**Kick-off: coin-operated singing bird in a cage**

Five council museum services are tendering jointly for a table-top singing bird: one bird on a perch in a gilt cage, in the drawing-room taste of about 1880. Visitors buy an old penny at the desk and spend it on a song. We should plan for 100 a year.

What the tender asks:

- **Coin.** A bronze penny, 31 mm across, 2 mm thick and 9.4 g. One penny buys one song of 12 to 20 seconds.
- **Show.** The song glides and trills, and is made live, not recorded. The bird turns its head through at least 50 degrees, opens its beak with the notes and moves its tail. The wings may stay folded.
- **Power.** No mains and no batteries. It gives at least 20 plays between visits by an attendant.
- **Cash.** The takings of those plays stay locked in, and come out without moving the machine.
- **Size.** It stands on a pedestal 300 mm square, free on all sides, with 660 mm of height under a lamp. Everything that sticks out or lifts up must stay within that.
- **Handling.** At most 6 kg. Staff carry it by the top in one hand, so allow for twice its weight.
- **Fingers.** No gap between the cage bars over 16 mm.
- **Rooms.** Indoors, but often unheated: 40 to 75 % humidity over the year.
- **Repair.** A local clock repairer must be able to replace whatever breaks, with ordinary tools.

The councils score price heavily, so works cost must stay under £1,800. We are a clock and cabinet workshop. There is no money for press tools or moulds at this volume, and nobody here can dress a bird in real feathers.

Please come back with a layout, the sums behind it and an honest list of what still needs testing.

# The design

**What one penny has to do**

A penny weighs 0.092 N. It can release a song but not power it. The power must be stored, and the cases to size for are the last play before rewinding, the lightest push from the coin, and a snatched lift of 2 × 6 kg, or 118 N.

**1. Energy for 24 songs: a spring**

One turn of the cams is one song. A 96-tooth barrel drives a 16-leaf pinion, so four turns of the barrel give 24 songs. The bought mainspring, 25 × 0.55 mm, gives 2.05 N m wound and 1.4 N m after those turns, about 43 J. A 2 kg falling weight would need 2.2 m of drop for that, and would use a third of the mass limit.

The cams get a sixth of the torque less a tenth for friction: 0.31 N m falling to 0.21. I estimate their peak demand at 0.19.

**2. Steady speed: an air fly**

An escapement would move the cams in steps and break up the glides. A fly runs smoothly. The train is 96:16, 80:12, 60:12 and 45 teeth on a three-start worm, 3,000 to 1 from the barrel and 500 to 1 from the cams, so cams at 4 rpm turn the fly at 2,000.

The wheel must start the worm from rest. Three starts give a lead angle of 26 degrees. One start on the same worm gives about 9, close to the friction angle of steel on brass, and could stick. The vanes slip on their hub when the train is stopped, which spares the stop.

**3. A song that glides: one whistle with a piston**

A row of pipes gives steps, not glides. One whistle with a 7.1 mm reamed bore has a piston that a cam lever moves 21.5 mm. The air column runs from 8 to 29.5 mm. With an assumed 14 mm for the mouth, a quarter wave gives about 2.0 to 3.9 kHz.

A second lever opens the air valve for each note: 4 mm for long notes, 1.6 mm for trills. Both levers are the same piece, which saves a drawing and a set-up.

**4. Wind without gaps: two pumps and a reservoir**

A single bellows falls silent on its return stroke. Here a crank of 1.4 mm throw rocks a divider between two chambers, so one or the other delivers on every stroke. A sprung lid evens out the pressure, at an estimated 0.4 to 0.5 kPa. A weighted flap relieves it at 0.56 kPa: 0.016 N over a 6 mm port.

**5. Three movements up an 8 mm post**

The post's 6.4 mm bore takes two 1.2 mm rods. A third, to give the tail its own rhythm, would need a fourth cam and lever. The beak and tail both follow the notes, so they share one rod. It lifts the tail lever by 7 degrees, and that lever's front end pushes a wire up the hollow neck to open the beak by about 30. The other rod rocks a bell crank that turns the head 60 degrees. A rod buckles at about 8 N (pinned, 161 mm long) and carries well under 1 N.

The note rod moves only 1.9 mm, and the wooden case moves with humidity. So the post slides in its flange and is locked by a set screw once the beak just closes.

**6. A lever that a penny can tip**

In its pocket the penny rests 78 mm from the lever's pivot, and gives 7 N mm. The counterweight outweighs the empty pocket by 4, which leaves 3 to tip it. A slotted arm lets the weight be set.

As the lever dips, a prong frees the fly and a finger leaves a notch on the stop wheel. The wheel holds the lever down for one turn. Halfway round, a hump opens the pocket's gate, and the penny drops down a curved funnel that lays it flat and throws it along the drawer.

**7. Stacking it in a 300 mm square**

The case is an octagon 222 mm across its walls. The bellows, cams, train and coin work stand side by side on one deck and fill its depth. A cash drawer beside them would widen the case, so it runs underneath; height is easier to spare. One layer of pennies in it holds 20, two hold 40. A bought quarter-turn lock holds it shut.

**8. A cage that is also the handle**

The 44 plain wires of 1.5 mm and eight twisted ones leave gaps of 13.8 mm at most. Three hoops of 1 mm brass brace them: two are threaded on between the bands, and one drops over the dome with a notch for each wire. All are soldered to the plain wires. The ring is captive in a soldered ball. At 118 N the ball's seam, about 90 mm², carries 1.3 MPa, the ring at most 140 MPa (taken as a ring pulled across its diameter), and each of the four cage screws 30 N.

**Making 100 a year without tools**

- Case: walls of plywood, veneered in mahogany on both faces and mitred; plinth, cornice and drawer front of solid mahogany, the cornice routed. The runners, the drawer's sides and back, and boards that must stay flat are plywood.
- Plates, levers, chute and the cage's hoops: cut on the laser, then bent, drilled or reamed where needed. Both movement plates are reamed in one jig, so the arbors line up.
- Wheels: turned with their hubs and hobbed in brass. Pinions are cut on their steel arbors. The cam tracks are milled in one set-up with the bore.
- Bird: printed resin shells with the feathers carved in, then painted. Moulds would not pay, and real plumage needs a trade that we lack.
- Mounts: lost-wax brass. Cap and ball: spun. Cage: soldered bare, then gilded whole.
- Bellows skins: one piece of leather each, stretched damp over a pleated block, with no seam at the corners to leak.
- Bought: mainspring, lock, glass eyes, berries, screws, pins and clips.

There are no cables. One 5 mm pipe carries the wind. It slides 8 mm into the bellows' block and is sealed there with tallow, not glue.

**Putting it together, and getting back in**

1. Glue the case; pin on its ornaments.
2. Build the bird on its perch, then fix perch and chute to the floor and the floor to the case.
3. Spring the barrel, set train, worm and fly on the front plate, close it with the back plate, and add coin work, cams, levers and crank.
4. Fix movement, whistle and bellows to the deck, and the deck to the runners on the bottom board.
5. Slide in the drawer. Lower the case over the works, and fit bottom screws and feet.
6. Set the perch height, fit the key, and screw on the cage.

For repair, take off the cage and draw out the key. Seven screws under the case then free it. The bird's rods only stand on their levers, so nothing needs unhooking. The mainspring has keyhole eyes that drop over headed hooks, and the barrel lid has a hole to lever it off.

The bird comes away on its perch by the flange's three screws. For the bellows, undo the four deck screws, lift the works out and undo the bellows' two screws. They then pull off the wind pipe, and their link off the crank.

**Check against the brief**

The points on the song's length, the second penny, lifting, the twisted wires and cost hold up the release.

- Pedestal: met, against 300 mm square and 660 high. 254 × about 270 mm with the key, and 598 mm high with the ring raised (559 at rest). The coin slot and the drawer face neighbouring sides, so both must be kept free.
- Mass: 5.6 kg estimated from the volumes, or 5.8 with 24 pennies in the drawer. That is too near 6 to count as shown; to be weighed.
- Lifting: not shown yet. Annealed, the ring's brass yields near 100 MPa, so it must be ordered half hard and bent cold. The dome's wires, which bend under 2.7 N each, and the disc that lifts them have still to be worked out; solder and wood screws are to be load tested.
- Song of 12 to 20 s: 15 s at the rated speed. Torque falls by a third as the spring runs down, so it is to be timed at both ends. The fly's speed follows the root of the torque that the song leaves it, so the song may take about 0.15 N m on average at most; that mean must be worked out first.
- 20 plays: the gearing gives 24. The last has only a tenth more torque than the estimated peak, so this is to be tested.
- One penny, one song: for a single penny the stop wheel sees to it, but 3 N mm is little against dirt; to be tested. Missed for a second penny put in during the first half of a song, which is likely to drop with the first and buy nothing. A shutter that the stop wheel works, and that closes the slot until the song ends, has still to be worked out and is not in the model; its drag comes off the torque of the last plays.
- Glides and trills: provided for; range and tone to be tested.
- Head: met, about 60 degrees against 50. Beak and tail: met, about 30 and 7 degrees.
- No electricity: met.
- Cash: locked, and drawn out in place. There is room for a winding's pennies, but how they spread is to be tested. Empty it at each winding.
- Bars: met at rest, 13.8 mm against 16; to be tested with a finger-sized probe. Without hoops a plain wire would give about 1 mm per newton at mid-height, and a determined finger could spread it. Between the bands two hoops leave a third of the span, which gives 1/27 as much, 0.04 mm; the one halfway up the dome leaves about 0.1 mm. The twisted wires are some four times softer, and pass through the hoops without solder: beside them about 6 N between the bands, or 5 N in the dome, could still open a gap to 16 mm. So the twisted wires must give way to plain 1.5 mm ones, soldered to the hoops like the rest, as between the two strands there is room only for a core of 0.4 mm, too thin to help; the model doesn't have this yet. The hoops cross the view.
- Humidity: to be tested over a year. From 40 to 75 %, solid mahogany walls 147 mm high would grow by about 2 mm, as much as the note rod's whole stroke, and beech drawer sides by up to 0.7 mm in a gap of 0.6. So walls, runners and the drawer's sides and back are of plywood, which hardly changes in height. The solid plinth and cornice still move against the walls that they are glued to; the year must show whether those joints hold. The perch can be reset, but someone must do it when the wood has moved.
- Repair: met for the movement, by screws, clips and the hooked spring. The bird and the bellows have glued joints that are slow to undo, and the bird's pivots also run dry. So we keep both in stock as spares, and the repairer exchanges them whole by their screws: met as long as the stock lasts, and the stock costs money.
- Cost: not costed. The shared levers, laser-cut plates, printed bird and bought parts serve it; the hoops, the veneer and the stock of spares add to it. All parts and hours must be priced against the £1,800 before we tender.
- Looks: carved feathers will not pass for real ones close up.

design.py (build123d, millimetres) builds the pieces and their assembly, and ends with product, the parts list, where each made piece names the folder of its shop programs. Its other words: bodies: what moves as one, the first standing still; joins: how the copies of a body hold; joints: a tree, each at 0 in the pose drawn; holds_by: the pair that keeps a setting, or hand, or load; flexible: thin and springy; stops: copies that meet at the end of a range; loops: pins that close a linkage; couples: gears, screws, belts and cables; followers: pushed along until they touch; springs: their two ends; order: each copy with the way it comes from, and how far; show: about six seconds of the product at work; slack: loose by nature, but captive; slings: cloth or cord fast to two bodies; limbs: a latch, tab or flap that bends as part of its piece; yearly: how many are made in a year; spec: the ratings, loads, sizes and flows of such a product; turn: leaves its place by turning; drives: what moves each axis. Part 1 of 5:

FILE: design.py
"""Coin-operated singing bird in a gilt cage. +X is the plaque side, +Y the side of the key and the drawer."""

import functools
import math

from build123d import *


def sin(angle):
    return math.sin(math.radians(angle))


def cos(angle):
    return math.cos(math.radians(angle))


def tan(angle):
    return math.tan(math.radians(angle))


def polar(radius, angle):
    return Vector(radius * cos(angle), radius * sin(angle))


# Fits
RUN = 0.05  # play of a running fit, and of a pin or bush that is set in retaining compound
PRESS = 0.03  # interference of a reamed hub on a ground seat
SEAM = 0.1  # room for solder or glue
SHAKE = 0.1  # end play
LEAD_IN = 0.3
PEG_D = 2  # pegs and steady pins
PEG_HOLE = PEG_D + RUN
PITCH = {2: 0.4, 2.5: 0.45, 3: 0.5, 5: 0.8}  # ISO metric coarse
PILOT = {2: 1.4, 2.2: 1.6, 2.5: 1.8, 3: 2.1, 3.5: 2.5}  # pilot drills for wood screws
CLEARANCE = {2: 2.2, 2.2: 2.4, 2.5: 2.7, 3: 3.2}  # ISO 273, fine
SUNK = {2: 4.2, 2.5: 5.2, 3: 6.2}  # countersinks for wood screws
BOLT_SUNK = 5.8  # for ISO 10642 M2.5

# Case: a square with cut corners
MITRE = 22.5
CASE_R, CASE_FACE = 111, 160  # centre to a wide face, and that face's length
CORNER_R = (CASE_R + CASE_FACE / 2) * cos(45)
CORNER_FACE = (CASE_R - CASE_FACE / 2) / cos(45)
WALL, WALL_TOP = 10, 168
FOOT_D, FOOT_H, FOOT_SEAT, FOOT_BORE = 28, 15, 6, 9
FOOT_R = CORNER_R - WALL / 2
BOTTOM_T = 6
WALL_FOOT = FOOT_H + BOTTOM_T
PLINTH_T, PLINTH_EDGE, PLINTH_TOP = 16, 53, 65
CORNICE_FOOT, CORNICE_TOP, CORNICE_OUT = 158, 178, 5.5
CORNICE_IN = 21
FLOOR_R, FLOOR_FACE, FLOOR_T, CLOTH_T = 102.5, 131, 12, 0.5
FLOOR_TOP = CORNICE_TOP + FLOOR_T + CLOTH_T
FLOOR_SCREW = (30, -15.5)  # along a cornice and in from the wall's face
SIDES, CORNERS = (0, 90, 180, 270), (45, 135, 225, 315)  # turns from the key side
BLIND_SIDES = SIDES[1:]

# Drawer, runners and deck
OPENING_TOP, DRAWER_GAP = 50, 0.6
DRAWER_W, DRAWER_L, DRAWER_T, DRAWER_BOTTOM_T, HOUSING = 148, 200, 6, 3, 3
DRAWER_H = OPENING_TOP - DRAWER_GAP - WALL_FOOT - DRAWER_BOTTOM_T
DRAWER_BACK, DRAWER_LEAD = 12, 30  # the back from the sides' ends, and the angle of those ends
LOCK_Z, LOCK_D, LOCK_FACE_D, LOCK_PROUD, LOCK_L = 32, 12, 15, 3, 25
LOCK_FLATS, SPANNER_W, SPANNER_L = 10.5, 26, 18  # across the lock's flats, and the room for a spanner on its nut
BOLT_T, BOLT_L, BOLT_SQUARE = 2.5, 23, 6
BOLT_Y = CASE_R - WALL - 0.4
RUNNER_W, RUNNER_H, RUNNER_L, RUNNER_SCREW, RUNNER_LEAD, RUNNER_LEAD_L = 12, 32, 200, 40, 1.5, 6
RUNNER_X = (DRAWER_W + RUNNER_W) / 2 + 0.5
RUNNER_SCREWS = [(sx * RUNNER_X, sy * RUNNER_SCREW) for sx in (1, -1) for sy in (1, -1)]
DECK_R, DECK_FACE, DECK_T = 96, 150, 9
DECK_FOOT = WALL_FOOT + RUNNER_H
DECK = DECK_FOOT + DECK_T
KICKER_W, KICKER_L, KICKER_T, KICKER_LEAD = DRAWER_T, 184, DECK_FOOT - OPENING_TOP, 60

# Ornaments
MOUNT_Z, ORNAMENT_T = 79, 1.3
MOUNT_PINS = [(-46.5, 6.5), (46.5, 6.5), (0, 37)]
ROSETTE_D, ROSETTE_Z, PETALS = 29, 116, 8
PLAQUE_W, PLAQUE_H, PLAQUE_T, PLAQUE_Y, PLAQUE_Z, PLAQUE_PINS = 52, 31, 0.8, 49, 142, 44
PIN_D, PIN_L, PIN_SEAT, PIN_PILOT = 1.2, 10, 3, 0.9

# Cage
BAND_T, BAND_PLAY, ENGRAVER, ENGRAVED = 3, 0.5, 1, 0.2
BAND_R = FLOOR_R + BAND_PLAY
BAND_FACE = FLOOR_FACE + 2 * BAND_PLAY * tan(MITRE)
BAND_CORNER_R = (BAND_R + BAND_FACE / 2) * cos(45)
BAND_CORNER_FACE = (BAND_R - BAND_FACE / 2) / cos(45)
LOWER_H, UPPER_H, UPPER_Z = 13, 8, 372
LOWER_Z = CORNICE_TOP + LOWER_H / 2
SCROLL_PITCH, SCROLL_FIELD, LAUREL_PITCH, LAUREL_FIELD = 8.2, 3.8, 4.8, 2.3
WIRE_D, WIRE_SEAT, WIRE_PITCH, CORNER_PITCH = 1.5, 4, 14.3, 13.5
WIRE_R, CORNER_WIRE_R = BAND_R + BAND_T / 2, BAND_CORNER_R + BAND_T / 2
WIRE_PLACES = [WIRE_PITCH * (k - 3.5) for k in range(8)]
CORNER_PLACES = [-CORNER_PITCH, 0, CORNER_PITCH]
TWIST_PLACE, TWIST_HOLE, STRAND_D, STRAND_SWING, TWIST_PITCH = 4.5 * WIRE_PITCH, 2, 0.9, 0.66, 13
STRAND_PHASES = (45, 225)
WIRE_FOOT = CORNICE_TOP + LOWER_H - WIRE_SEAT
CROWN_R, CROWN_Z, CROWN_SLOPE, CROWN_END = 38, 493.5, 18, 23  # where the dome runs into the cone under the cap
HOOP_T, HOOPS_Z, DOME_HOOP_Z = 1, (250, 309), 449  # at the thirds between the bands, and halfway up the dome
CAP_D, CAP_TOP, SPUN_T, STUD_D, STUD_HOLE, STUD_L, STUD_DEPTH = 80, 507, 0.8, 5, 5.3, 28, 7
DISC_D, DISC_FLAT, CAP_LIP, NUT_W, NUT_T = 74, 11, 2.8, 12, 3
SPACER_D, SPACER_WALL = 8, 1.2
BALL_D, BALL_Z, BALL_FLAT, POLE_FLAT, BALL_HOLE, BALL_SPIGOT = 43, 537.5, 8, 1, 10, 6
BALL_FOOT = BALL_Z - math.sqrt((BALL_D / 2) ** 2 - BALL_FLAT**2)
RING_D, RING_ROD, RING_HEADING, RING_LEAN = 66, 4.5, -40, 45.8

# Perch and foliage
PERCH_Z, BAR_D, BAR_WALL, BAR_L = 300, 11, 1, 180
POST_D, POST_WALL, POST_TOP = 8, 0.8, 319
FLANGE_D, FLANGE_T, FLANGE_SCREW_R, FLANGE_SCREWS = 38, 2.5, 14, (60, 180, 300)
FLANGE_BOSS_D, FLANGE_BOSS_H, SET_SCREW_TURN = 14, 3.2, 0
VINE_D, STALK_D, STALK_L, STALK_TAIL, LEAF_T, LEAF_CURL = 2, 1, 30, 2, 0.5, 30
LEAF_L, SMALL_LEAF_L = 35, 27

# Coin chute: the slot takes a bronze penny, 31 x 2
COIN_Y, SLOT_L, SLOT_W, CHUTE_SLOPE = 70.3, 33, 3, 38
MOUTH, MOUTH_L, MOUTH_W, MOUTH_T = Vector(107, 226), 42, 9, 1.5
CHUTE_BACK, CHEEK_T, STRIP_T = 49, 0.8, 1
CHUTE_Z = FLOOR_TOP + CHEEK_T
DROP_X, DROP_L, DROP_W = 69, 39, 3.4  # the slot in the floor
CHUTE_SCREWS = [(56, COIN_Y - 6), (56, COIN_Y + 6)]

# Bird: level sections as (z, back, front, half width)
BODY_ROWS = [(312.5, -5, 6, 4.5), (314, -14, 12, 9), (318, -25, 17, 12.8), (323, -31, 20, 14.6), (328, -29, 22.5, 15.6),
             (335, -19.5, 24, 16), (342, -10.5, 24.5, 15), (347, -4, 24, 13.3), (351, 0.5, 23.5, 11.5)]
HEAD_ROWS = [(0, -11.5, 11.5, 11.5), (3, -11.3, 13, 11.3), (7, -10, 15.8, 10.7), (11, -8, 17.5, 9.7), (14, -5.5, 16.6, 8.3),
             (16.5, -1.5, 13.6, 5.9), (17.8, 2.5, 10, 3), (18.2, 5, 7.6, 1)]
SHELL = 1.2
NECK_X, NECK_Z, HEAD_TURNED, HEAD_SWING = 12, 351.4, -70, 60
WING_AT, WING_FACING, WING_DROOP, WING_L = (-7, 13.2, 331), (-0.16, 1, 0.12), 35, 46
TAIL_ROOT, TAIL_L, TAIL_FEATHERS, TAIL_FAN = 8, 37, 9, 7.5
GAPE, BEAK_W, BEAK_TIP = 11.2, 5, 29
EYE_AT, EYE_FACING, EYE_D = (11.5, 7.3, 12.6), (0.4, 1, 0.35), 3.4
LEG_Y, LEG_D, ANKLE, HIP = 8, 1.8, 6.5, Vector(-6, 17)

# Inside the bird
ROD_D, ROD_Y, ROD_FOOT, ROD_TOP, ROD_HEAD_D, ROD_HEAD_H = 1.2, 2, 161, 324.5, 3, 0.7
FRAME_W, FRAME_WEB, FRAME_FOOT, FRAME_SHELF = 13, 1.6, 316, 321.5
SHELL_SCREW, SHELL_SEAT = Vector(-8, 333), 12
SMALL_T, SMALL_ARM, PIVOT_D = 2, 1.5, 3  # the levers' thickness, half width and pivot
PIVOT_SPIGOT, PIVOT_HEAD_D, PIVOT_HEAD_H = 1.5, 5, 0.6
TAIL_PIVOT = Vector(-17, ROD_TOP + SMALL_ARM)
BELL_LEAN, BELL_FINGER, BELL_Y = 10, 1.2, -2.7
BELL_PIVOT = Vector(NECK_X, ROD_TOP + SMALL_ARM + NECK_X * sin(BELL_LEAN))
NECK_D, NECK_ARM, NECK_ARM_T, NECK_ARM_Z, NECK_KNOB = 2.5, 3.6, 1, 339, 2.4
NECK_WALL, NECK_PILOT, NECK_HUB, COLLAR_D, COLLAR_WALL, COLLAR_L, NECK_PEG_D = 0.6, 1.5, 2.5, 4, 0.7, 4.5, 1
KNOB_AT = Vector(NECK_X, 0) + polar(NECK_ARM, -90 - HEAD_SWING / 2)
BEAK_PIVOT, BEAK_HEEL, BEAK_WEIGHT = Vector(8, 9), 3.5, Vector(-0.8, 5.5)
BEAK_WIRE_FOOT, TAPPET_H, TAPPET_END = TAIL_PIVOT.Y + SMALL_ARM, 4.2, 1.2
ROD_SETTING = 1  # each rod's tappet is slid up or down by as much to match the other, and soldered there
BEAK_SPRING_D, BEAK_SPRING_WIRE, BEAK_SPRING_FREE = 3, 0.18, 9.4
HEAD_SPRING_D, HEAD_SPRING_WIRE, HEAD_SPRING_L, HEAD_SPRING_FREE = 2.4, 0.2, 10, 8
BEAK_SPRING_L = NECK_ARM_Z - BEAK_WIRE_FOOT - TAPPET_H
HEAD_ANCHOR = Vector(KNOB_AT.X - NECK_PEG_D / 2 - HEAD_SPRING_L - PEG_D / 2, 342.1)

# Train: places are (x, z), stages are (module, wheel, pinion)
KEY_AT, KEY_TURN, KEY_HOLE, SQUARE = Vector(-33, 105), 60, 12, 5
STAGES, SHIFT, BACKLASH = [(0.7, 96, 16), (0.6, 80, 12), (0.5, 60, 12)], 0.3, 0.05
STAGE_ANGLES = (15, -5, 30)
SPANS = [polar(m * (wheel + pinion) / 2, a) for (m, wheel, pinion), a in zip(STAGES, STAGE_ANGLES)]
CAM_AT = KEY_AT + SPANS[0]
THIRD_AT = CAM_AT + SPANS[1]
CRANK_AT = THIRD_AT + SPANS[2]
WORM_MODULE, WORM_TEETH, WORM_STARTS, WORM_LEAD, WORM_L, WORM_NECK = 0.5, 45, 3, 5.25, 8, 5  # a lead angle of 26 degrees, so that the wheel starts the worm
WORM_HELIX = math.degrees(math.acos(math.pi * WORM_MODULE * WORM_STARTS / WORM_LEAD))
WORM_R, WORM_WHEEL_R = WORM_LEAD / (2 * math.pi * tan(WORM_HELIX)), WORM_MODULE * WORM_TEETH / 2 / cos(WORM_HELIX)
WORM_X = CRANK_AT.X + WORM_WHEEL_R + WORM_R + BACKLASH
PLATE_T, FRONT_IN, PLATE_GAP, PLATE_FOOT = 2.5, 22.5, 36, 15
FRONT_OUT, BACK_IN, BACK_OUT = FRONT_IN - PLATE_T, FRONT_IN + PLATE_GAP, FRONT_IN + PLATE_GAP + PLATE_T
MID_Y = FRONT_IN + PLATE_GAP / 2
PLATE_LEFT, PLATE_RIGHT, PLATE_SCREWS, PLATE_SCREW_IN = -82, 71, (-62, 16), 10.5
ARCH_X, ARCH_Z = 24, 80  # the back plate is cut away over the pennies' way
PILLARS, PILLAR_D, SPIGOT_D = [(-64, 77), (-64, 136), (60, 90), (22, 146)], 8, 5
WINDER_PIVOTS, CAM_PIVOTS, THIRD_PIVOTS, CRANK_PIVOTS = (6, 7.5), (5, 4), (2.5, 2.5), (4, 2)  # front and back
WHEEL_T, WHEEL_HUB_L, SPOKES = 2, 6, 5
CAM_WHEEL_Z, THIRD_WHEEL_Z, CAM_SEAT, THIRD_SEAT, WORM_SEAT = 33.5, 2.5, 6, 4, 3.5  # z counts from the front plate
CROSS_PIN, CROSS_PIN_L, WORM_HUB_D = 1.5, 8, 6.5

# Spring barrel and winding work
BARREL_Z, BARREL_L, BARREL_D, BARREL_BORE, BARREL_END, BARREL_GEAR = 0.7, 29.6, 64.6, 62, 2, 4
LID_D, JOURNAL_D, CORE_D = 62.8, 8, 11
HOOK_D, HOOK_SHANK, HOOK_HEAD_D, HOOK_HEAD_T, HOOK_NECK, HOOK_SEAT = 4, 3, 6, 0.7, 0.8, 1.5  # the spring's eyes hang on the necks, under the heads
EYE_L, RIVET_D, RIVET_H = 4.5, 4.2, 0.6
SPRING_W, SPRING_T, SPRING_HALF_TURNS = 25, 0.55, 46
RATCHET_D, RATCHET_ROOT, RATCHET_TEETH, RATCHET_T = 22, 18.4, 18, 3
SQUARE_L, KEY_SOCKET, KEY_D, KEY_L, BOW_L, BOW_T = 13.5, 7.5, 9, 60, 44, 3
CLICK_AT, CLICK_SPRING_AT = Vector(-10.5, 15), Vector(-21, -19)  # from the winding arbor
CLICK_BORE, CLICK_BOSS_D, CLICK_HEAD_D, CLICK_HEAD_H, CLICK_WIRE = 6.5, 11, 9, 2.6, 0.6

# Governor
COCK_T, COCK_SCREWS, COCK_LOW, COCK_HIGH = 4, 4.5, -12.2, 15.2  # heights count from the crank arbor
WORM_JOURNAL, WORM_PIVOT, WORM_POINT = 1.5, 1.6, 0.3
FLY_D, FLY_H, FLY_T, FLY_WEB, FLY_BEND, FLY_Z = 42, 24, 0.3, 9, 0.5, 151.5
FLY_HUB_D, FLY_HUB_Z, FLY_SEAT, FLY_BORE = 5, 19.5, 4.5, 3.1
FLY_SPRING_D, FLY_SPRING_WIRE, FLY_SPRING_L, FLY_SPRING_FREE = 4.2, 0.35, 7, 10  # the fly slips at 1 N mm
STOP_WIRE_D, STOP_WIRE_Z, STOP_WIRE_R, STOP_WIRE_TAIL, STOP_WIRE_DROP = 0.8, 149.5, 16, 18, 4
END_PLATE_T, END_SCREW = 0.5, 8

# Cams and their levers
CAM_T, PITCH_Y, NOTE_Y, TURN_Y = 2, 8, 3, -1  # the rear faces of the three cams
CAM_BORE, CAM_HUB_D, CAM_FLANGE_T, CAM_SCREW_R, CAM_PIN_Y = 8, 20, 4, 7, 16
SONG_R, NOTE_LIFT, NOTE_RAMP, TURN_R, NOSE_R, NOSE_ANGLE, TURN_NOSE_ANGLE = 34, 1.8, 2.5, 22, 0.8, 98, 88
NOTES = [(12, 4, 1), (30, 4, 1), (48, 9, 1), (70, 1.5, 0.5), (79, 1.5, 0.5), (88, 1.5, 0.5), (97, 1.5, 0.5), (106, 1.5, 0.5), (116, 14, 1),
         (168, 3, 1), (184, 3, 1), (200, 3, 1), (216, 1.5, 0.5), (225, 1.5, 0.5), (234, 1.5, 0.5), (244, 10, 1),
         (286, 2, 1), (301, 1.5, 0.5), (310, 1.5, 0.5), (320, 18, 1)]  # start and length in degrees, share of the full lift
TUNE = [(6, 0), (20, 3), (28, 0.5), (38, 3.5), (48, 3.5), (64, -2), (72, -2), (79, 0), (85, -1.5), (92, 0.5), (98, -1), (105, 1), (111, -0.5),
        (126, 3.5), (136, 3.5), (160, -4), (168, -4), (179, -1), (185, -2), (196, 1), (202, 0), (213, 3), (219, 1.5), (226, 3), (232, 1.5), (239, 3),
        (262, -4), (278, -4), (294, 1), (301, -0.5), (308, 1.5), (314, 0), (326, 3.5), (332, 3.5), (346, 0)]  # degrees, rise of the pitch cam
GLANCES = [(10, 0), (42, 4.2), (66, 4.2), (92, 1), (108, 1), (130, 3.4), (150, 3.4), (178, 0), (196, 0), (228, 4.2), (250, 4.2), (270, 2), (284, 2), (302, 3.8), (318, 3.8), (350, 0)]
LEVER_AT, LEVER_POST_D, LEVER_PLAY, BUSH_D, BUSH_L, BUSH_COLLAR = Vector(-27, 147), 4, 0.03, 6, 4.9, 1.95
LEVER_SHOULDER_Y, POST_FOOT_D, LEVER_TIP_D = PITCH_Y + 2, 8, 5
BOB_AT, BOB_D = Vector(47, 16), 10  # from the levers' post
SONG_WEDGE, TURN_WEDGE = 28, 20  # half angles of the levers' noses

# Bellows and whistle
BELLOWS_Y, BELLOWS_W, BELLOWS_L, BOARD_T, CHAMBER, SKIN_T, PAD_T = -55, 60, 80, 6, 12, 0.3, 0.5
HINGE_X, BLOCK_L, RAIL_L, HINGE_GAP, KERF, KERF_DEPTH, BASE_EAR, BASE_EAR_W = -28, 22, 16, 0.6, 1, 6, 31, 20
PUMP_PLEAT, LID_PLEAT, CREASE, PLEAT_RUN_OUT, SKIN_LAP = 5, 8, 1.5, 20, 8  # the pleats' depths, and the skins' lap on block and rail
BLOCK_Z = DECK + BOARD_T
DIVIDER_Z = BLOCK_Z + CHAMBER
MIDDLE_Z = DIVIDER_Z + BOARD_T + CHAMBER
WELL_Z = MIDDLE_Z + BOARD_T  # the floor of the reservoir
LID_Z = WELL_Z + BOARD_T + CHAMBER
PORT_D, LOW_INLET, TRANSFER, OUTLET, PUMP_PORT, RELIEF_PORT = 6, 6, (-11, -8), (-14, 18), (28, 0), (60, 0)  # from the hinge
FLAP, FLAP_ROOT, FLAP_TAB, FLAP_LIFT = 10, 6, 4, 15  # the root counts from the port; only the tab behind it is glued
BASE_SCREWS = [(-11, -20), (9 - BLOCK_L - BASE_EAR, 0)]
LID_SPRING_AT, LID_SPRING_SEAT, LID_RISE, LID_FALL = 40, 2, 3, 8  # from the lid's hinge; the last two are angles
LID_SPRING_D, LID_SPRING_WIRE, LID_SPRING_L, LID_SPRING_FREE = 10, 0.6, 25, 50  # 0.4 to 0.5 kPa from empty to full
BRIDGE_W, BRIDGE_T, BRIDGE_SCREWS = 18, 1.5, [(-9, 4.5), (-9, -4.5)]
THROW, CRANK_PIN_D, CRANK_JOURNAL, LINK_T, WRIST_D, WRIST_DEPTH, WASHER_T = 1.4, 2, 5, 4, 3, 14, 0.5
SKIN_Y = BELLOWS_Y + BELLOWS_W / 2 + SKIN_T
LINK_Y = SKIN_Y + WASHER_T + SHAKE + LINK_T
BRACKET_T, BRACKET_W, BRACKET_WEB, BRACKET_Y = 2, 14, 8, LINK_Y + 3  # the crank's outer bearing
BRACKET_SCREWS = [CRANK_AT + Vector(17.5, side * 3.5) for side in (1, -1)]
WRIST_AT = Vector(48, DIVIDER_Z + BOARD_T / 2)
CRANK_PIN_AT = CRANK_AT + Vector(THROW, 0)
WHISTLE_Y, WHISTLE_Z, WHISTLE_D, WHISTLE_WALL, WHISTLE_BORE, WHISTLE_REAMED = 10.5, 69.5, 9, 1, 7.1, 45
WHISTLE_END, PLUG_X, PLUG_L, PLUG_BORE = -11.5, 39.5, 8, WHISTLE_D - 2 * WHISTLE_WALL
CHEST_X, CHEST_L, CHEST_H, CHEST_FROM, CHEST_TO, CHEST_WALL, SOCKET = 46, 20, 15, -18.5, 19.5, 7, 4
COVER_SCREWS, COVER_T, CHEST_SCREWS = (-15.5, 16.8), 1.5, [(49.5, -15), (49.5, -2.5)]
PIPE_D, PIPE_WALL, WINDWAY, PIPE_Y, PIPE_Z, STEM_D, STEM_Y, PALLET_T = 5, 0.5, 0.5, -9, 72.5, 2, NOTE_Y - CAM_T / 2, 1.5
VALVE_SPRING_D, VALVE_SPRING_WIRE, VALVE_SPRING_FREE = 3.3, 0.2, 17
VALVE_LASH = 1  # between the note lever and the button, so that the pallet always seats
BUTTON_D, BUTTON_L, BUTTON_END, PISTON_FLANGE_D, PISTON_L = 4, 4.5, 1.5, 11, 46
VALVE_SPRING_L = CHEST_L - CHEST_WALL - PALLET_T
PULL_D, PISTON_TAIL, PISTON_SPRING_WIRE, PISTON_SPRING_L, PISTON_SPRING_FREE = 3.3, 9, 0.2, 39, 17.5
ANCHOR_AT = Vector(LEVER_AT.X - PISTON_TAIL - PISTON_SPRING_L - PEG_D / 2, WHISTLE_Z)
STAY_X, STAY_T, STAY_SCREW_Y = -9, 6, -3

# Coin work
TRIP_AT, TRIP_T, TRIP_SWING, TRIP_BUSH_L, POCKET_W = Vector(-12, 150), 2, 12, 20, 4
FLARE_FROM, FLARE_TO, FLARE_L, FLARE_ANGLE = 53, 82, 9, 20  # the lips that lead the penny into the pocket
TRIP_Y = COIN_Y - POCKET_W / 2
STOP_R, NOTCH_R, HUMP_R, NOTCH_ANGLE, FINGER_R, STOP_HUB_D, STOP_HUB_L = 20, 16.8, 24, 175, 1.2, 9, 5
GATE_AT, GATE_EAR, GATE_STOP, GATE_T = Vector(45, 160), Vector(0, 9), Vector(39.5, 156.5), 3
SLEEVE_D, SLEEVE_L = 3.2, GATE_T + SHAKE
GATE_SPRING_WIRE, GATE_SPRING_L, GATE_SPRING_FREE = 0.35, 28, 19.5
GATE_ANCHOR = GATE_AT + GATE_EAR - polar(GATE_SPRING_L + PEG_D, 10)
TRIP_PIN_D = 3
TRIP_PIN_AT = Vector(34.5, TRIP_AT.Y + TRIP_PIN_D / 2)
PRONG_AT, PRONG_L = Vector(WORM_X - STOP_WIRE_D / 2 - PEG_D / 2 - RUN, STOP_WIRE_Z - STOP_WIRE_DROP + 1.5), 12
PRONG_SPIGOT, PRONG_COLLAR = 3, 5
WEIGHT_AT, WEIGHT_D, WEIGHT_L = Vector(-61, 150), 28, 18  # 4 N mm to spare against the empty pocket; a penny gives 7
FUNNEL_X, FUNNEL_TOP, FUNNEL_W, FUNNEL_MOUTH, FUNNEL_BACK = 48, 101, 38, 8, 80
SLIDE_R, SLIDE_TURN, SLIDE_T, FUNNEL_TOE = 45, 78, 0.3, 1.2  # the curve that lays the penny flat and throws it along the drawer
FUNNEL_CHEEK_T, FUNNEL_COVER_T, FUNNEL_COVER_H, HATCH_FROM = 3, 1.5, 15, 14

BASED = (Align.CENTER, Align.CENTER, Align.MIN)
LOW = (Align.MIN, Align.MIN, Align.MIN)
UP, DOWN = Vector(0, 0, 1), Vector(0, 0, -1)
X, Y = Vector(1, 0, 0), Vector(0, 1, 0)


# Drawing aids

def route(corners, closed=False):
    """Lines through corners (point, radius), rounded at those that have a radius."""
    legs, count = [], len(corners)
    for k, (point, radius) in enumerate(corners):
        if not radius:
            legs.append([point])
            continue
        a, b = (corners[k - 1][0] - point).normalized(), (corners[(k + 1) % count][0] - point).normalized()
        half = a.get_angle(b) / 2
        legs.append([point + a * (radius / tan(half)), point + (a + b).normalized() * (radius / sin(half) - radius), point + b * (radius / tan(half))])
    edges = []
    for k, leg in enumerate(legs):
        if len(leg) == 3:
            edges.append(Edge.make_three_point_arc(*leg))
        if (closed or k < count - 1) and (legs[(k + 1) % count][0] - leg[-1]).length > 1e-5:
            edges.append(Edge.make_line(leg[-1], legs[(k + 1) % count][0]))
    return Wire(edges)


def level(corners):
    return [(c, 0) if isinstance(c, Vector) else c if isinstance(c[0], Vector) else (Vector(c[0], c[1]), c[2] if len(c) > 2 else 0) for c in corners]


def facing_up(wire):
    face = Face(wire)
    return face if face.normal_at().Z > 0 else -face


def outline(*corners):
    """A closed figure through corners (x, y) or (x, y, radius)."""
    return facing_up(route(level(corners), closed=True))


def about(origin, *corners):
    return outline(*[(point - origin, radius) for point, radius in level(corners)])


def strip(corners, thickness):
    """The section of a bent strip: corners follow one face, and the thickness lies to their right."""
    near, far = level(corners), []
    for k, (point, radius) in enumerate(near):
        a = (point - near[k - 1][0] if k else near[1][0] - point).normalized()
        b = (near[k + 1][0] - point).normalized() if k < len(near) - 1 else a
        right = (a + b).cross(UP) / (1 + a.dot(b))
        far.append((point + right * thickness, radius and radius + math.copysign(thickness, a.cross(b).Z)))
    return facing_up(route(near + far[::-1], closed=True))


def octagon(radius, face):
    half = face / 2
    return outline(*[Vector(radius, side * half).rotate(Axis.Z, turn) for turn in SIDES for side in (-1, 1)])


def track(points):
    """A cam's outline through (angle, radius): arcs about the centre where it dwells, straight ramps between."""
    edges = []
    for (a, r), (b, s) in zip(points, points[1:] + [(points[0][0] + 360, points[0][1])]):
        edges.append(Edge.make_three_point_arc(polar(r, a), polar(r, (a + b) / 2), polar(s, b)) if r == s else Edge.make_line(polar(r, a), polar(s, b)))
    return facing_up(Wire(edges))


def teeth(module, count, shift=0.0, helix=0.0):
    """Involute teeth of 20 degrees, the first on +X, in the section square to the axis."""
    pitch, angle = module * count / 2 / cos(helix), math.atan(tan(20) / cos(helix))
    base, tip, root = pitch * math.cos(angle), pitch + module * (1 + shift), pitch - module * (1.25 - shift)

    def half(radius):
        roll = math.acos(min(base / radius, 1))
        return math.degrees((math.pi / 2 + 2 * shift * tan(20) - BACKLASH / module) / count + math.tan(angle) - angle - math.tan(roll) + roll)

    flank, edges = [max(root, base), (max(root, base) + tip) / 2, tip], []
    for k in range(count):
        a, step = k * 360 / count, 360 / count
        edges += [Edge.make_three_point_arc(*[polar(r, a + side * half(r)) for r in flank]) for side in (-1, 1)]
        edges += [Edge.make_line(polar(root, a + side * half(root)), polar(base, a + side * half(root))) for side in (-1, 1) if base > root]
        edges.append(Edge.make_three_point_arc(polar(tip, a - half(tip)), polar(tip, a), polar(tip, a + half(tip))))
        edges.append(Edge.make_three_point_arc(polar(root, a + half(root)), polar(root, a + step / 2), polar(root, a + step - half(root))))
    return facing_up(Wire(edges))


def lathe(*corners):
    """Revolves corners (radius, z) about Z."""
    revolve(Plane.XZ * outline(*corners), Axis.Z)


def shaft(*steps, start):
    """A stepped shaft along Z from start: steps are (diameter, z of its end). Both ends are chamfered."""
    corners, z = [], start
    for diameter, end in steps:
        corners += [(diameter / 2, z), (diameter / 2, end)]
        z = end
    (r0, z0), (r1, z1) = corners[0], corners[-1]
    c0, c1 = min(LEAD_IN, r0 / 4), min(LEAD_IN, r1 / 4)
    lathe((0, z0), (r0 - c0, z0), (r0, z0 + c0), *corners[1:-1], (r1, z1 - c1), (r1 - c1, z1), (0, z1))


def drill(diameter, at, along, depth, sunk=0):
    """A hole from at; sunk is the diameter of its countersink."""
    with Locations(Plane(Vector(at), z_dir=along)):
        Cylinder(diameter / 2, depth, align=BASED, mode=Mode.SUBTRACT)
        if sunk:
            Cone(sunk / 2, diameter / 2, (sunk - diameter) / 2, align=BASED, mode=Mode.SUBTRACT)


def tap(size, at, along, depth):
    """A blind tapped hole, drilled three pitches deeper than its thread."""
    drill(size, at, along, depth)
    drill(size - PITCH[size], at, along, depth + 3 * PITCH[size])


def pierce(diameter, *places):
    """Holes right through, along Z."""
    with Locations(*places):
        Hole(diameter / 2)


def block(x0, x1, y0, y1, z0, z1, mode=Mode.ADD):
    with Locations((x0, y0, z0)):
        Box(x1 - x0, y1 - y0, z1 - z0, align=LOW, mode=mode)


def bent(path, diameter, wall=0):
    """Wire or tube that follows a path."""
    with BuildPart() as wire:
        with BuildSketch(Plane(path @ 0, z_dir=path % 0)):
            Circle(diameter / 2)
            if wall:
                Circle(diameter / 2 - wall, mode=Mode.SUBTRACT)
        sweep(path=path)
    return wire.part


def rod(diameter, length):
    with BuildPart() as piece:
        Cylinder(diameter / 2, length, align=BASED)
    return piece.part


def tube(diameter, wall, length):
    with BuildPart() as piece:
        with BuildSketch():
            Circle(diameter / 2)
            Circle(diameter / 2 - wall, mode=Mode.SUBTRACT)
        extrude(amount=length)
    return piece.part


def spindle(a, b, radius):
    """A petal or feather: a body that swells to radius between the points a and b."""
    a, b = Vector(a), Vector(b)
    length, end = (b - a).length, radius / 4
    rim = [Vector(0, 0, 0), Vector(end, 0, 0), Vector(radius, 0, length / 2), Vector(end, 0, length), Vector(0, 0, length)]
    half = Face(Wire([Edge.make_line(*rim[:2]), Edge.make_three_point_arc(*rim[1:4]), Edge.make_line(*rim[3:]), Edge.make_line(rim[4], rim[0])]))
    way = (b - a).normalized()
    return Plane(a, x_dir=way.cross(way.cross(UP if abs(way.Z) < 0.99 else X)), z_dir=way) * Solid.revolve(half, 360, Axis.Z)


def spot(place, y):
    """The point at place (x, z) and that y."""
    x, z = tuple(place)[:2]
    return [x, y, z]


def upright(place, y, turn=0):
    """Stands a flat piece up at place (x, z): its back lies at y, and it grows toward -Y."""
    return Pos(*spot(place, y)) * Rot(90, 0, 0) * Rot(0, 0, turn)


def rearward(place, y, turn=0):
    """Lays a round piece at place (x, z) with its axis toward +Y."""
    return upright(place, y, turn) * Rot(180, 0, 0)


def forward(x, y, z):
    """Lays a piece with its axis toward +X and its y upward."""
    return Plane((x, y, z), x_dir=Y, z_dir=X).location


def around(turn, radius, z):
    """Places a length of the case or cage, turned from the key side."""
    return Rot(0, 0, turn) * Pos(0, radius, z)


def on_wall(turn, radius, z):
    """Lays a flat piece on a face of the case or cage."""
    return around(turn, radius, z) * Plane((0, 0, 0), x_dir=-X, z_dir=Y).location


def from_below(x, y, z):
    return Pos(x, y, z) * Rot(180, 0, 0)


# Case

def moulding(length, *section):
    """A length along X, mitred at both ends. The section is (out from the wall's face, z); length holds at that face."""
    reach = 40
    extrude(Plane.YZ * outline(*section), length, both=True)
    near, far = length / 2 - reach * tan(MITRE), length / 2 + reach * tan(MITRE)
    extrude(outline((-near, -reach), (near, -reach), (far, reach), (-far, reach)), 200, both=True, mode=Mode.INTERSECT)


def panel(length, height):
    moulding(length, (-WALL, 0), (0, 0), (0, height), (-WALL, height))


def pilots(places, height, depth=PIN_L - PIN_SEAT):  # for the pins
    for x, z in places:
        drill(PIN_PILOT, (-x, 0, height + z), -Y, depth)


def make_side_panel():
    with BuildPart() as piece:
        panel(CASE_FACE, WALL_TOP - WALL_FOOT)
        drill(PILOT[3], (0, -WALL / 2, 0), UP, 16)
        pilots(MOUNT_PINS, MOUNT_Z - WALL_FOOT)
    return piece.part


def make_plaque_panel():
    with BuildPart() as piece:
        add(make_side_panel())
        pilots([(PLAQUE_Y + side * PLAQUE_PINS / 2, 0) for side in (1, -1)], PLAQUE_Z - WALL_FOOT, WALL)
    return piece.part


def make_key_panel():
    with BuildPart() as piece:
        panel(CASE_FACE, WALL_TOP - OPENING_TOP)
        drill(KEY_HOLE, (KEY_AT.X, 0, KEY_AT.Y - OPENING_TOP), -Y, WALL)
        pilots(MOUNT_PINS, MOUNT_Z - OPENING_TOP)
    return piece.part


def make_corner_panel():
    with BuildPart() as piece:
        panel(CORNER_FACE, WALL_TOP - WALL_FOOT)
        drill(PILOT[3], (0, -WALL / 2, 0), UP, 18)
        pilots([(0, 0)], ROSETTE_Z - WALL_FOOT)
    return piece.part


def plinth(length, foot):
    with BuildPart() as piece:
        moulding(length, (0, 0), (PLINTH_T, 0), (PLINTH_T, PLINTH_EDGE - foot), (0, PLINTH_TOP - foot))
    return piece.part


def make_plinth():
    return plinth(CASE_FACE, FOOT_H)


def make_corner_plinth():
    return plinth(CORNER_FACE, FOOT_H)


def make_drawer_rail():
    return plinth(CASE_FACE, OPENING_TOP)


def cornice(length):
    """A bead, a cove and a rounded nose, rebated over the walls."""
    height, rebate = CORNICE_TOP - CORNICE_FOOT, WALL_TOP - CORNICE_FOOT
    moulding(length, (-CORNICE_IN, rebate), (0, rebate), (0, 0), (3.5, 0, 2), (3.5, 4.2, 2), (1.5, 6.5, 2.5), (2.3, 10.5, 3),
             (CORNICE_OUT, 13, 1.5), (CORNICE_OUT, height, 4), (-CORNICE_IN, height))


def make_cornice():
    with BuildPart() as piece:
        cornice(CASE_FACE)
        drill(CLEARANCE[3], (*FLOOR_SCREW, WALL_TOP - CORNICE_FOOT), UP, CORNICE_TOP - WALL_TOP, sunk=SUNK[3])
    return piece.part


def make_corner_cornice():
    with BuildPart() as piece:
        cornice(CORNER_FACE)
    return piece.part


def coin_drop(height):
    with BuildSketch(mode=Mode.PRIVATE) as slot, Locations((DROP_X, COIN_Y)):
        SlotOverall(DROP_L, DROP_W)
    extrude(slot.sketch, height, mode=Mode.SUBTRACT)


FLOOR_SCREWS = [Vector(FLOOR_SCREW[0], CASE_R + FLOOR_SCREW[1]).rotate(Axis.Z, turn) for turn in SIDES]
FLANGE_PLACES = [polar(FLANGE_SCREW_R, turn) for turn in FLANGE_SCREWS]
BOTTOM_SCREWS = [polar(CASE_R - WALL / 2, 90 + turn) for turn in BLIND_SIDES]
FEET = [polar(FOOT_R, turn) for turn in CORNERS]


def make_floor_board():
    with BuildPart() as piece:
        extrude(octagon(FLOOR_R, FLOOR_FACE), FLOOR_T)
        pierce(POST_D + 0.2, (0, 0))
        coin_drop(FLOOR_T)
        pierce(PILOT[2.5], *FLANGE_PLACES)
        pierce(PILOT[2.2], *CHUTE_SCREWS)
        pierce(PILOT[3], *FLOOR_SCREWS)
        for turn in SIDES:
            drill(PILOT[2], polar(FLOOR_R, turn) + UP * (LOWER_H / 2), -polar(1, turn), 10)
    return piece.part


def make_floor_cloth():
    with BuildPart() as piece:
        extrude(octagon(FLOOR_R, FLOOR_FACE), CLOTH_T)
        pierce(POST_D + 0.2, (0, 0))
        coin_drop(CLOTH_T)
        pierce(3, *FLANGE_PLACES, *CHUTE_SCREWS)
    return piece.part


def make_bottom_board():
    with BuildPart() as piece:
        extrude(octagon(CASE_R - SEAM, CASE_FACE - SEAM), BOTTOM_T)
        for place in [*BOTTOM_SCREWS, *RUNNER_SCREWS]:
            drill(CLEARANCE[3], place, UP, BOTTOM_T, sunk=SUNK[3])
        pierce(CLEARANCE[3], *FEET)
    return piece.part


def make_foot():
    with BuildPart() as piece:
        lathe((0, 0), (FOOT_D / 2, 0, 6), (FOOT_D / 2, FOOT_H - 2, 5), (FOOT_D / 2 - 4, FOOT_H), (0, FOOT_H))
        drill(FOOT_BORE, (0, 0, 0), UP, FOOT_SEAT)
        drill(CLEARANCE[3], (0, 0, FOOT_SEAT), UP, FOOT_H, sunk=SUNK[3])
    return piece.part


def make_runner():  # its ends clear the corner panels and lead the drawer in
    half, end = RUNNER_W / 2, RUNNER_L / 2
    nose = [(-half, end - RUNNER_LEAD_L), (RUNNER_LEAD - half, end), (half, end - RUNNER_W + RUNNER_LEAD)]
    with BuildPart() as piece:
        extrude(outline(*nose, *[(x, -y) for x, y in nose[::-1]]), RUNNER_H)
        for y in (RUNNER_SCREW, -RUNNER_SCREW):
            drill(PILOT[3], (0, y, 0), UP, 15)
            drill(PILOT[3], (0, y, RUNNER_H), DOWN, 12)
    return piece.part


def make_kicker():  # keeps the drawer from tipping
    end, lead = KICKER_L / 2, KICKER_T * tan(KICKER_LEAD)
    with BuildPart() as piece:
        extrude(Plane.YZ * outline((-end, 0), (end - lead, 0), (end, KICKER_T), (-end, KICKER_T)), KICKER_W / 2, both=True)
    return piece.part


BELLOWS_SCREWS = [(HINGE_X + x, BELLOWS_Y + y) for x, y in BASE_SCREWS]
DECK_BOLTS = [*[(x, y) for x in PLATE_SCREWS for y in (FRONT_OUT + PLATE_SCREW_IN, BACK_OUT - PLATE_SCREW_IN)], *CHEST_SCREWS, (STAY_X + STAY_T / 2, STAY_SCREW_Y)]


def make_deck():  # carries the movement above the drawer, and nothing stands proud under it
    half, hatch_end = (FUNNEL_W + 2 * SEAM) / 2, FUNNEL_BACK + 4
    with BuildPart() as piece:
        extrude(octagon(DECK_R, DECK_FACE), DECK_T)
        with BuildSketch(), Locations((FUNNEL_X, (HATCH_FROM + hatch_end) / 2)):
            RectangleRounded(2 * half, hatch_end - HATCH_FROM, 3.5)
        extrude(amount=DECK_T, mode=Mode.SUBTRACT)
        for x, y in RUNNER_SCREWS:
            drill(CLEARANCE[3], (x, y, DECK_T), DOWN, DECK_T, sunk=SUNK[3])
        for place in DECK_BOLTS:
            drill(CLEARANCE[2.5], place, UP, DECK_T, sunk=BOLT_SUNK)
        drill(CLEARANCE[3], BELLOWS_SCREWS[0], UP, DECK_T, sunk=SUNK[3])
        pierce(PILOT[3], BELLOWS_SCREWS[1])
    return piece.part


# Drawer

DRAWER_SIDE_X = (DRAWER_W - DRAWER_T) / 2
DRAWER_SIDE_Z = WALL_FOOT + DRAWER_BOTTOM_T


def make_drawer_front():
    height = OPENING_TOP - DRAWER_GAP - FOOT_H
    with BuildPart() as piece:
        moulding(CASE_FACE - 2 * DRAWER_GAP, (0, 0), (PLINTH_T, 0), (PLINTH_T, height), (0, height))
        with BuildSketch(Plane.XZ), Locations((0, LOCK_Z - FOOT_H)):  # the flats keep the lock from turning
            Circle((LOCK_D + 3 * SEAM) / 2)
            Rectangle(LOCK_FLATS + 2 * SEAM, 2 * LOCK_D, mode=Mode.INTERSECT)
        extrude(amount=-PLINTH_T, mode=Mode.SUBTRACT)
        with BuildSketch(Plane.XZ), Locations(*[(side * DRAWER_SIDE_X, height) for side in (1, -1)]):  # stopped housings
            SlotOverall(2 * (height + FOOT_H - DRAWER_SIDE_Z + DRAWER_T / 2), DRAWER_T + SEAM, rotation=90)
        extrude(amount=-2 * HOUSING, mode=Mode.SUBTRACT)
    return piece.part


def make_drawer_side():
    with BuildPart() as piece:
        length = DRAWER_L + 2 * HOUSING
        extrude(Plane.XZ * outline((DRAWER_T * tan(DRAWER_LEAD), 0), (length, 0), (length, DRAWER_T), (0, DRAWER_T)), DRAWER_H / 2, both=True)
        block(DRAWER_BACK, DRAWER_BACK + DRAWER_T + SEAM, -DRAWER_H / 2, DRAWER_H / 2, DRAWER_T - HOUSING, DRAWER_T, Mode.SUBTRACT)
    return piece.part


def make_drawer_back():
    with BuildPart() as piece:
        Box(DRAWER_W - 2 * (DRAWER_T - HOUSING), DRAWER_T, DRAWER_H, align=BASED)
    return piece.part


def make_drawer_bottom():  # its rear corners are cut like the sides' ends, and it is notched under the lock's nut
    end, half = DRAWER_L / 2, DRAWER_W / 2
    side = [(half - DRAWER_T, -end), (half, DRAWER_T * tan(DRAWER_LEAD) - end), (half, end), (SPANNER_W / 2, end), (SPANNER_W / 2, end - SPANNER_L, 5)]
    with BuildPart() as piece:
        extrude(outline(*side, *[(-x, *rest) for x, *rest in side[::-1]]), DRAWER_BOTTOM_T)
    return piece.part


def make_lock_body():
    with BuildPart() as piece:
        lathe((4.5, -LOCK_L), (LOCK_D / 2, -LOCK_L), (LOCK_D / 2, 0), (LOCK_FACE_D / 2, 0), (LOCK_FACE_D / 2, LOCK_PROUD, 0.6), (6.3, LOCK_PROUD), (6.3, 0.5), (4.5, 0.5))
        with Locations(*[(side * (LOCK_FLATS + LOCK_D) / 2, 0, -LOCK_L) for side in (1, -1)]):
            Box(LOCK_D, LOCK_D, LOCK_L, align=BASED, mode=Mode.SUBTRACT)
        block(-0.8, 0.8, 0, LOCK_FACE_D / 2 - 0.5, LOCK_PROUD - 1, LOCK_PROUD, Mode.SUBTRACT)  # the key's index notch
    return piece.part


def make_lock_plug():
    end = BOLT_Y - CASE_R - PLINTH_T
    with BuildPart() as piece:
        lathe((0, end), (5, end), (5, -LOCK_L - SHAKE), (4.45, -LOCK_L - SHAKE), (4.45, 0.55), (6.2, 0.55), (6.2, LOCK_PROUD - 0.5), (0, LOCK_PROUD - 0.5))
        block(-BOLT_SQUARE / 2, BOLT_SQUARE / 2, -BOLT_SQUARE / 2, BOLT_SQUARE / 2, end - BOLT_T + SHAKE, end)
        drill(3, (0, 0, end - BOLT_T), UP, 8)
        with BuildSketch(Plane.XY.offset(LOCK_PROUD)), Locations(polar(2.5, 25)):
            SlotOverall(6.5, 1.3, rotation=25)
        extrude(amount=-8, mode=Mode.SUBTRACT)
    return piece.part


def make_lock_bolt():
    with BuildPart() as piece:
        extrude(outline((-6, -6, 5), (6, -6, 5), (6, BOLT_L, 5), (-6, BOLT_L, 5)), BOLT_T)
        with BuildSketch():
            Rectangle(BOLT_SQUARE + SEAM, BOLT_SQUARE + SEAM)
        extrude(amount=BOLT_T, mode=Mode.SUBTRACT)
    return piece.part


# Ornaments

def flower(x, y, radius, count, start=0, spread=360):
    """Petals that radiate from a point."""
    turns = [start + spread * k / count for k in range(count)]
    return [(Vector(x, y) + polar(radius * 0.22, a), Vector(x, y) + polar(radius, a), radius * 0.2) for a in turns]


def relief(petals, rings=()):
    """Raises petals (from, to, half width) and rings (x, y, radius, half width) on a cast plate."""
    sunk = UP * (ORNAMENT_T - 0.25)
    add([spindle(Vector(a) + sunk, Vector(b) + sunk, half) for a, b, half in petals])
    for x, y, radius, half in rings:
        with Locations(Vector(x, y) + sunk):
            Torus(radius, half)


def pin_seats(*places):
    with Locations(*places):
        Cylinder(1.9, PIN_SEAT, align=BASED)
    split(bisect_by=Plane.XY)
    pierce(PIN_D + 0.3, *places)

def make_scroll_mount():
    """Two flowering scrolls under a poppy, with acanthus arms that end in volutes."""
    leaves = [((3.5, 30), (10.5, 35), 1.6), ((6.5, 30.3), (14, 30), 1.5), ((8, 29), (13, 24.5), 1.4), ((9, 27), (7.5, 21.5), 1.2),
              ((1.2, 19.5), (5.6, 23.5), 1.5), ((1.6, 19), (3.4, 15), 1.1), ((1, 3.6), (8.5, 0.8), 1.4),
              ((24.6, 19.2), (33, 10), 1.2), ((22.5, 14.2), (28, 12.2), 1.3), ((33.6, 9), (34.2, 15.5), 1.2), ((38.6, 6), (38.9, 12.5), 1.6),
              ((43, 2.2), (29.5, 10.2), 1.8), ((35, 4.6), (23.5, 8), 1.6), ((41, 1.4), (30, 2.6), 1.2), ((20.5, 4), (25, 0.5), 1)]
    side = [(Vector(*a), Vector(*b), half) for a, b, half in leaves] + flower(13.5, 10.5, 6, 7, 10) + flower(23.3, 18.6, 7, 4, 42, 128)
    middle = [(Vector(0, 23.5), Vector(0, 31), 1), (Vector(0, 15), Vector(0, 23), 1.5), (Vector(0, 6), Vector(0, 14.6), 1.5)]
    petals = middle + flower(*MOUNT_PINS[2], 7, 9, 10) + side + [(Vector(-a.X, a.Y), Vector(-b.X, b.Y), half) for a, b, half in side]
    with BuildPart() as piece:
        with BuildSketch():
            with Locations((12.6, 11.6)):
                Circle(11.2)
                Circle(8.3, mode=Mode.SUBTRACT)
            with Locations((13.5, 10.5)):
                Circle(6.6)
            with Locations(MOUNT_PINS[1]):
                Circle(5.8)
            with Locations((20, 15), (15, 3.5)):
                Circle(1.6)
            add(outline((0, 0.5), (8, 0.5), (3, 8), (3, 15), (7.5, 22), (2, 24), (1.5, 29), (5, 28), (9, 29), (7, 35), (0, 35)))
            for a, b, half in side:
                with Locations((a + b) / 2):
                    SlotOverall((b - a).length + 1, 2 * half + 0.5, rotation=X.get_signed_angle(b - a, UP))
            split(bisect_by=Plane.YZ)
            mirror(about=Plane.YZ)
            with Locations(MOUNT_PINS[2]):
                Circle(7.6)
        extrude(amount=ORNAMENT_T)
        relief(petals, [*[(s * 12.6, 11.6, 9.75, 1.2) for s in (1, -1)], *[(x, y, 4.1, 1.4) for x, y in MOUNT_PINS[:2]]])
        pin_seats(*MOUNT_PINS)
    return piece.part


def make_rosette():
    """Eight beaded petals over eight pointed leaves, round a small flower."""
    radius, step = ROSETTE_D / 2, 360 / PETALS
    with BuildPart() as piece:
        with BuildSketch():
            Circle(radius - 2.5)
            with PolarLocations(0, PETALS):
                add(outline((5, -1.5), (radius, -3.2, 1.5), (radius, 3.2, 1.5), (5, 1.5)))
            with PolarLocations(0, PETALS, step / 2):
                add(outline((8, -2.5), (radius - 2.5, -2.2), (radius + 0.4, 0, 0.6), (radius - 2.5, 2.2), (8, 2.5)))
        extrude(amount=ORNAMENT_T)
        relief([*[(polar(5.6, k * step), polar(radius - 0.4, k * step), 2.2) for k in range(PETALS)],
                *[(polar(7.5, (k + 0.5) * step), polar(radius - 1, (k + 0.5) * step), 1.1) for k in range(PETALS)],
                *[(polar(1.5, (k + 0.5) * step), polar(7, (k + 0.5) * step), 1.3) for k in range(PETALS)]])
        with Locations((0, 0, 2.6)), PolarLocations(radius - 3.6, PETALS):
            Sphere(1)
        pin_seats((0, 0))
    return piece.part


def make_plaque():
    with BuildPart() as piece:
        Box(PLAQUE_W, PLAQUE_H, PLAQUE_T, align=BASED)
        pierce(PIN_D + 0.3, (PLAQUE_PINS / 2, 0), (-PLAQUE_PINS / 2, 0))
    return piece.part


# Cage

def scroll_grooves(count):
    """Centre lines of the lower band's pattern: a running ribbon with a bead in each twist, between two fillets."""
    ribbon = route(level([(-4.6, -SCROLL_FIELD), (-1.2, -SCROLL_FIELD + 0.9, 3), (1.2, SCROLL_FIELD - 0.9, 3), (4.6, SCROLL_FIELD)]))
    unit = [Pos(-2.3, 0) * ribbon, Pos(2.3, 0) * ribbon, Wire.make_circle(1.55)]
    reach = count * SCROLL_PITCH / 2 + 2.5
    return unit, [SCROLL_PITCH * (k - (count - 1) / 2) for k in range(count)], [route(level([(-reach, y), (reach, y)])) for y in (SCROLL_FIELD, -SCROLL_FIELD)]


def laurel_grooves(count):
    """Centre lines of the upper band's pattern: laurel leaves between two beaded edges."""
    unit = [route(level([(-1.8, -LAUREL_FIELD), (2.2, 0, 0.6), (-1.8, LAUREL_FIELD)]))]
    unit += [route(level([(x, side * LAUREL_FIELD), (x, side * UPPER_H / 2)])) for x in (-LAUREL_PITCH / 4, LAUREL_PITCH / 4) for side in (1, -1)]
    reach = count * LAUREL_PITCH / 2
    return unit, [LAUREL_PITCH * (k - (count - 1) / 2) for k in range(count)], [route(level([(-reach, y), (reach, y)])) for y in (LAUREL_FIELD, -LAUREL_FIELD)]


def groove(line):
    """What the engraving cutter takes along a centre line."""
    if line.is_closed:
        return Face(Wire.make_circle(line.edge().radius + ENGRAVER / 2), [Wire.make_circle(line.edge().radius - ENGRAVER / 2)])
    return facing_up(line.offset_2d(ENGRAVER / 2))


def band(length, height, grooves, holes, depth):
    """A mitred length of band, its face toward +Y, with holes (place, diameter) for the wires in its upper edge."""
    unit, places, borders = grooves
    moulding(length, (0, -height / 2), (BAND_T, -height / 2), (BAND_T, height / 2), (0, height / 2))
    with BuildSketch(mode=Mode.PRIVATE) as pattern:
        add([groove(line) for line in borders] + [Pos(x, 0) * groove(line) for line in unit for x in places])
    extrude(Plane((0, BAND_T, 0), x_dir=-X, z_dir=Y) * pattern.sketch, ENGRAVED, dir=-Y, mode=Mode.SUBTRACT)
    for place, diameter in holes:
        drill(diameter, (place, BAND_T / 2, height / 2), DOWN, depth)


SIDE_HOLES = [*[(place, WIRE_D + SEAM) for place in WIRE_PLACES], (TWIST_PLACE, TWIST_HOLE), (-TWIST_PLACE, TWIST_HOLE)]
CORNER_HOLES = [(place, WIRE_D + SEAM) for place in CORNER_PLACES]
SCROLLS, CORNER_SCROLLS, LAURELS, CORNER_LAURELS = 15, 6, 26, 11


def make_lower_band():
    with BuildPart() as piece:
        band(BAND_FACE, LOWER_H, scroll_grooves(SCROLLS), SIDE_HOLES, WIRE_SEAT)
        drill(CLEARANCE[2], (0, BAND_T, 0), -Y, BAND_T, sunk=SUNK[2])
    return piece.part


def make_lower_corner_band():
    with BuildPart() as piece:
        band(BAND_CORNER_FACE, LOWER_H, scroll_grooves(CORNER_SCROLLS), CORNER_HOLES, WIRE_SEAT)
    return piece.part


def make_upper_band():
    with BuildPart() as piece:
        band(BAND_FACE, UPPER_H, laurel_grooves(LAURELS), SIDE_HOLES, UPPER_H)
    return piece.part


def make_upper_corner_band():
    with BuildPart() as piece:
        band(BAND_CORNER_FACE, UPPER_H, laurel_grooves(CORNER_LAURELS), CORNER_HOLES, UPPER_H)
    return piece.part


def crown(radius):
    """Height of the wires' centres under the cap."""
    return CROWN_Z + (CROWN_R - radius) * tan(CROWN_SLOPE)


def wire_path(radius, lift=0.0, foot=WIRE_FOOT):
    """A cage wire that stands at radius: straight up from its foot, then over toward -X."""
    bow = (radius - CROWN_R) / (1 - sin(CROWN_SLOPE))
    return route([(Vector(0, 0, 0), 0), (Vector(0, 0, crown(radius) + lift - foot), bow), (Vector(CROWN_END - radius, 0, crown(CROWN_END) + lift - foot), 0)])


WIRE_RADII = [math.hypot(WIRE_R, place) for place in WIRE_PLACES[4:]]
FLANK_RADIUS = math.hypot(CORNER_WIRE_R, CORNER_PITCH)


def make_middle_wire():
    return bent(wire_path(WIRE_RADII[0]), WIRE_D)


def make_second_wire():
    return bent(wire_path(WIRE_RADII[1]), WIRE_D)


def make_third_wire():
    return bent(wire_path(WIRE_RADII[2]), WIRE_D)


def make_outer_wire():
    return bent(wire_path(WIRE_RADII[3]), WIRE_D)


def make_corner_wire():
    return bent(wire_path(CORNER_WIRE_R), WIRE_D)


def make_flank_wire():
    return bent(wire_path(FLANK_RADIUS), WIRE_D)


# Where the wires stand, in their order round the cage, and the holes that they need
CAGE_WIRES = [(Vector(place, radius).rotate(Axis.Z, turn + lag), diameter) for turn in SIDES
              for lag, radius, holes in ((0, WIRE_R, SIDE_HOLES), (45, CORNER_WIRE_R, CORNER_HOLES)) for place, diameter in sorted(holes, reverse=True)]


def make_hoop():
    """Threaded on the upright wires, to brace them against a finger. Only the plain ones are soldered to it."""
    with BuildPart() as piece:
        extrude(octagon(BAND_R + BAND_T, BAND_FACE + 2 * BAND_T * tan(MITRE)), HOOP_T)
        extrude(octagon(BAND_R, BAND_FACE), HOOP_T, mode=Mode.SUBTRACT)
        for size in (WIRE_D + SEAM, TWIST_HOLE):
            pierce(size, *[at for at, diameter in CAGE_WIRES if diameter == size])
    return piece.part


def dome(radius, z):
    """How far from the cage's axis a wire that stands at radius has come at height z of its bow."""
    bow = (radius - CROWN_R) / (1 - sin(CROWN_SLOPE))
    rise = z - crown(radius) + bow * tan(45 - CROWN_SLOPE / 2)
    return radius - bow + math.sqrt(bow**2 - rise**2)


def make_dome_hoop():
    """It drops over the dome from above. Its notches are 0.4 deeper than the wires are thick, as the wires lean through them."""
    places = [(at.normalized(), dome(at.length, DOME_HOOP_Z), diameter) for at, diameter in CAGE_WIRES]
    with BuildPart() as piece:
        extrude(outline(*[way * (reach + 2.5) for way, reach, _ in places]), HOOP_T)
        extrude(outline(*[way * (reach - 1) for way, reach, _ in places]), HOOP_T, mode=Mode.SUBTRACT)
        with BuildSketch():
            for way, reach, diameter in places:
                with Locations(way * (reach + 0.4 + diameter / 2 - 3)):
                    SlotOverall(6, diameter, rotation=heading(way))
        extrude(amount=HOOP_T, mode=Mode.SUBTRACT)
    return piece.part


# Each twisted wire is two lengths that meet inside the upper band
UPRIGHT_CORE = Wire([Edge.make_line((0, 0, 0), (0, 0, UPPER_Z - WIRE_FOOT))])
DOME_CORE = wire_path(math.hypot(WIRE_R, TWIST_PLACE), lift=0.2, foot=UPPER_Z)


def strand_path(core, phase):
    """One of the two strands of a twisted wire: a chain of arcs, four to a turn, round its core."""
    count = round(4 * core.length / TWIST_PITCH)
    points = [core @ (k / count) + (Y * cos(phase + 90 * k) + (core % (k / count)).cross(Y) * sin(phase + 90 * k)) * STRAND_SWING for k in range(count + 1)]
    corners, leg = [((points[0] * 3 + points[1]) / 4 + UP * 0.2, 0)], (points[1] - points[0]).length / 2
    points[0], points[-1] = corners[0][0], (points[-1] * 3 + points[-2]) / 4
    for before, point, after in zip(points, points[1:], points[2:]):
        corners.append((point, leg * tan((before - point).get_angle(after - point) / 2)))
        leg = (after - point).length - leg
    return route(corners + [(points[-1], 0)])


def make_upright_strand():
    return bent(strand_path(UPRIGHT_CORE, STRAND_PHASES[0]), STRAND_D)


def make_first_strand():
    return bent(strand_path(DOME_CORE, STRAND_PHASES[0]), STRAND_D)


def make_second_strand():
    return bent(strand_path(DOME_CORE, STRAND_PHASES[1]), STRAND_D)
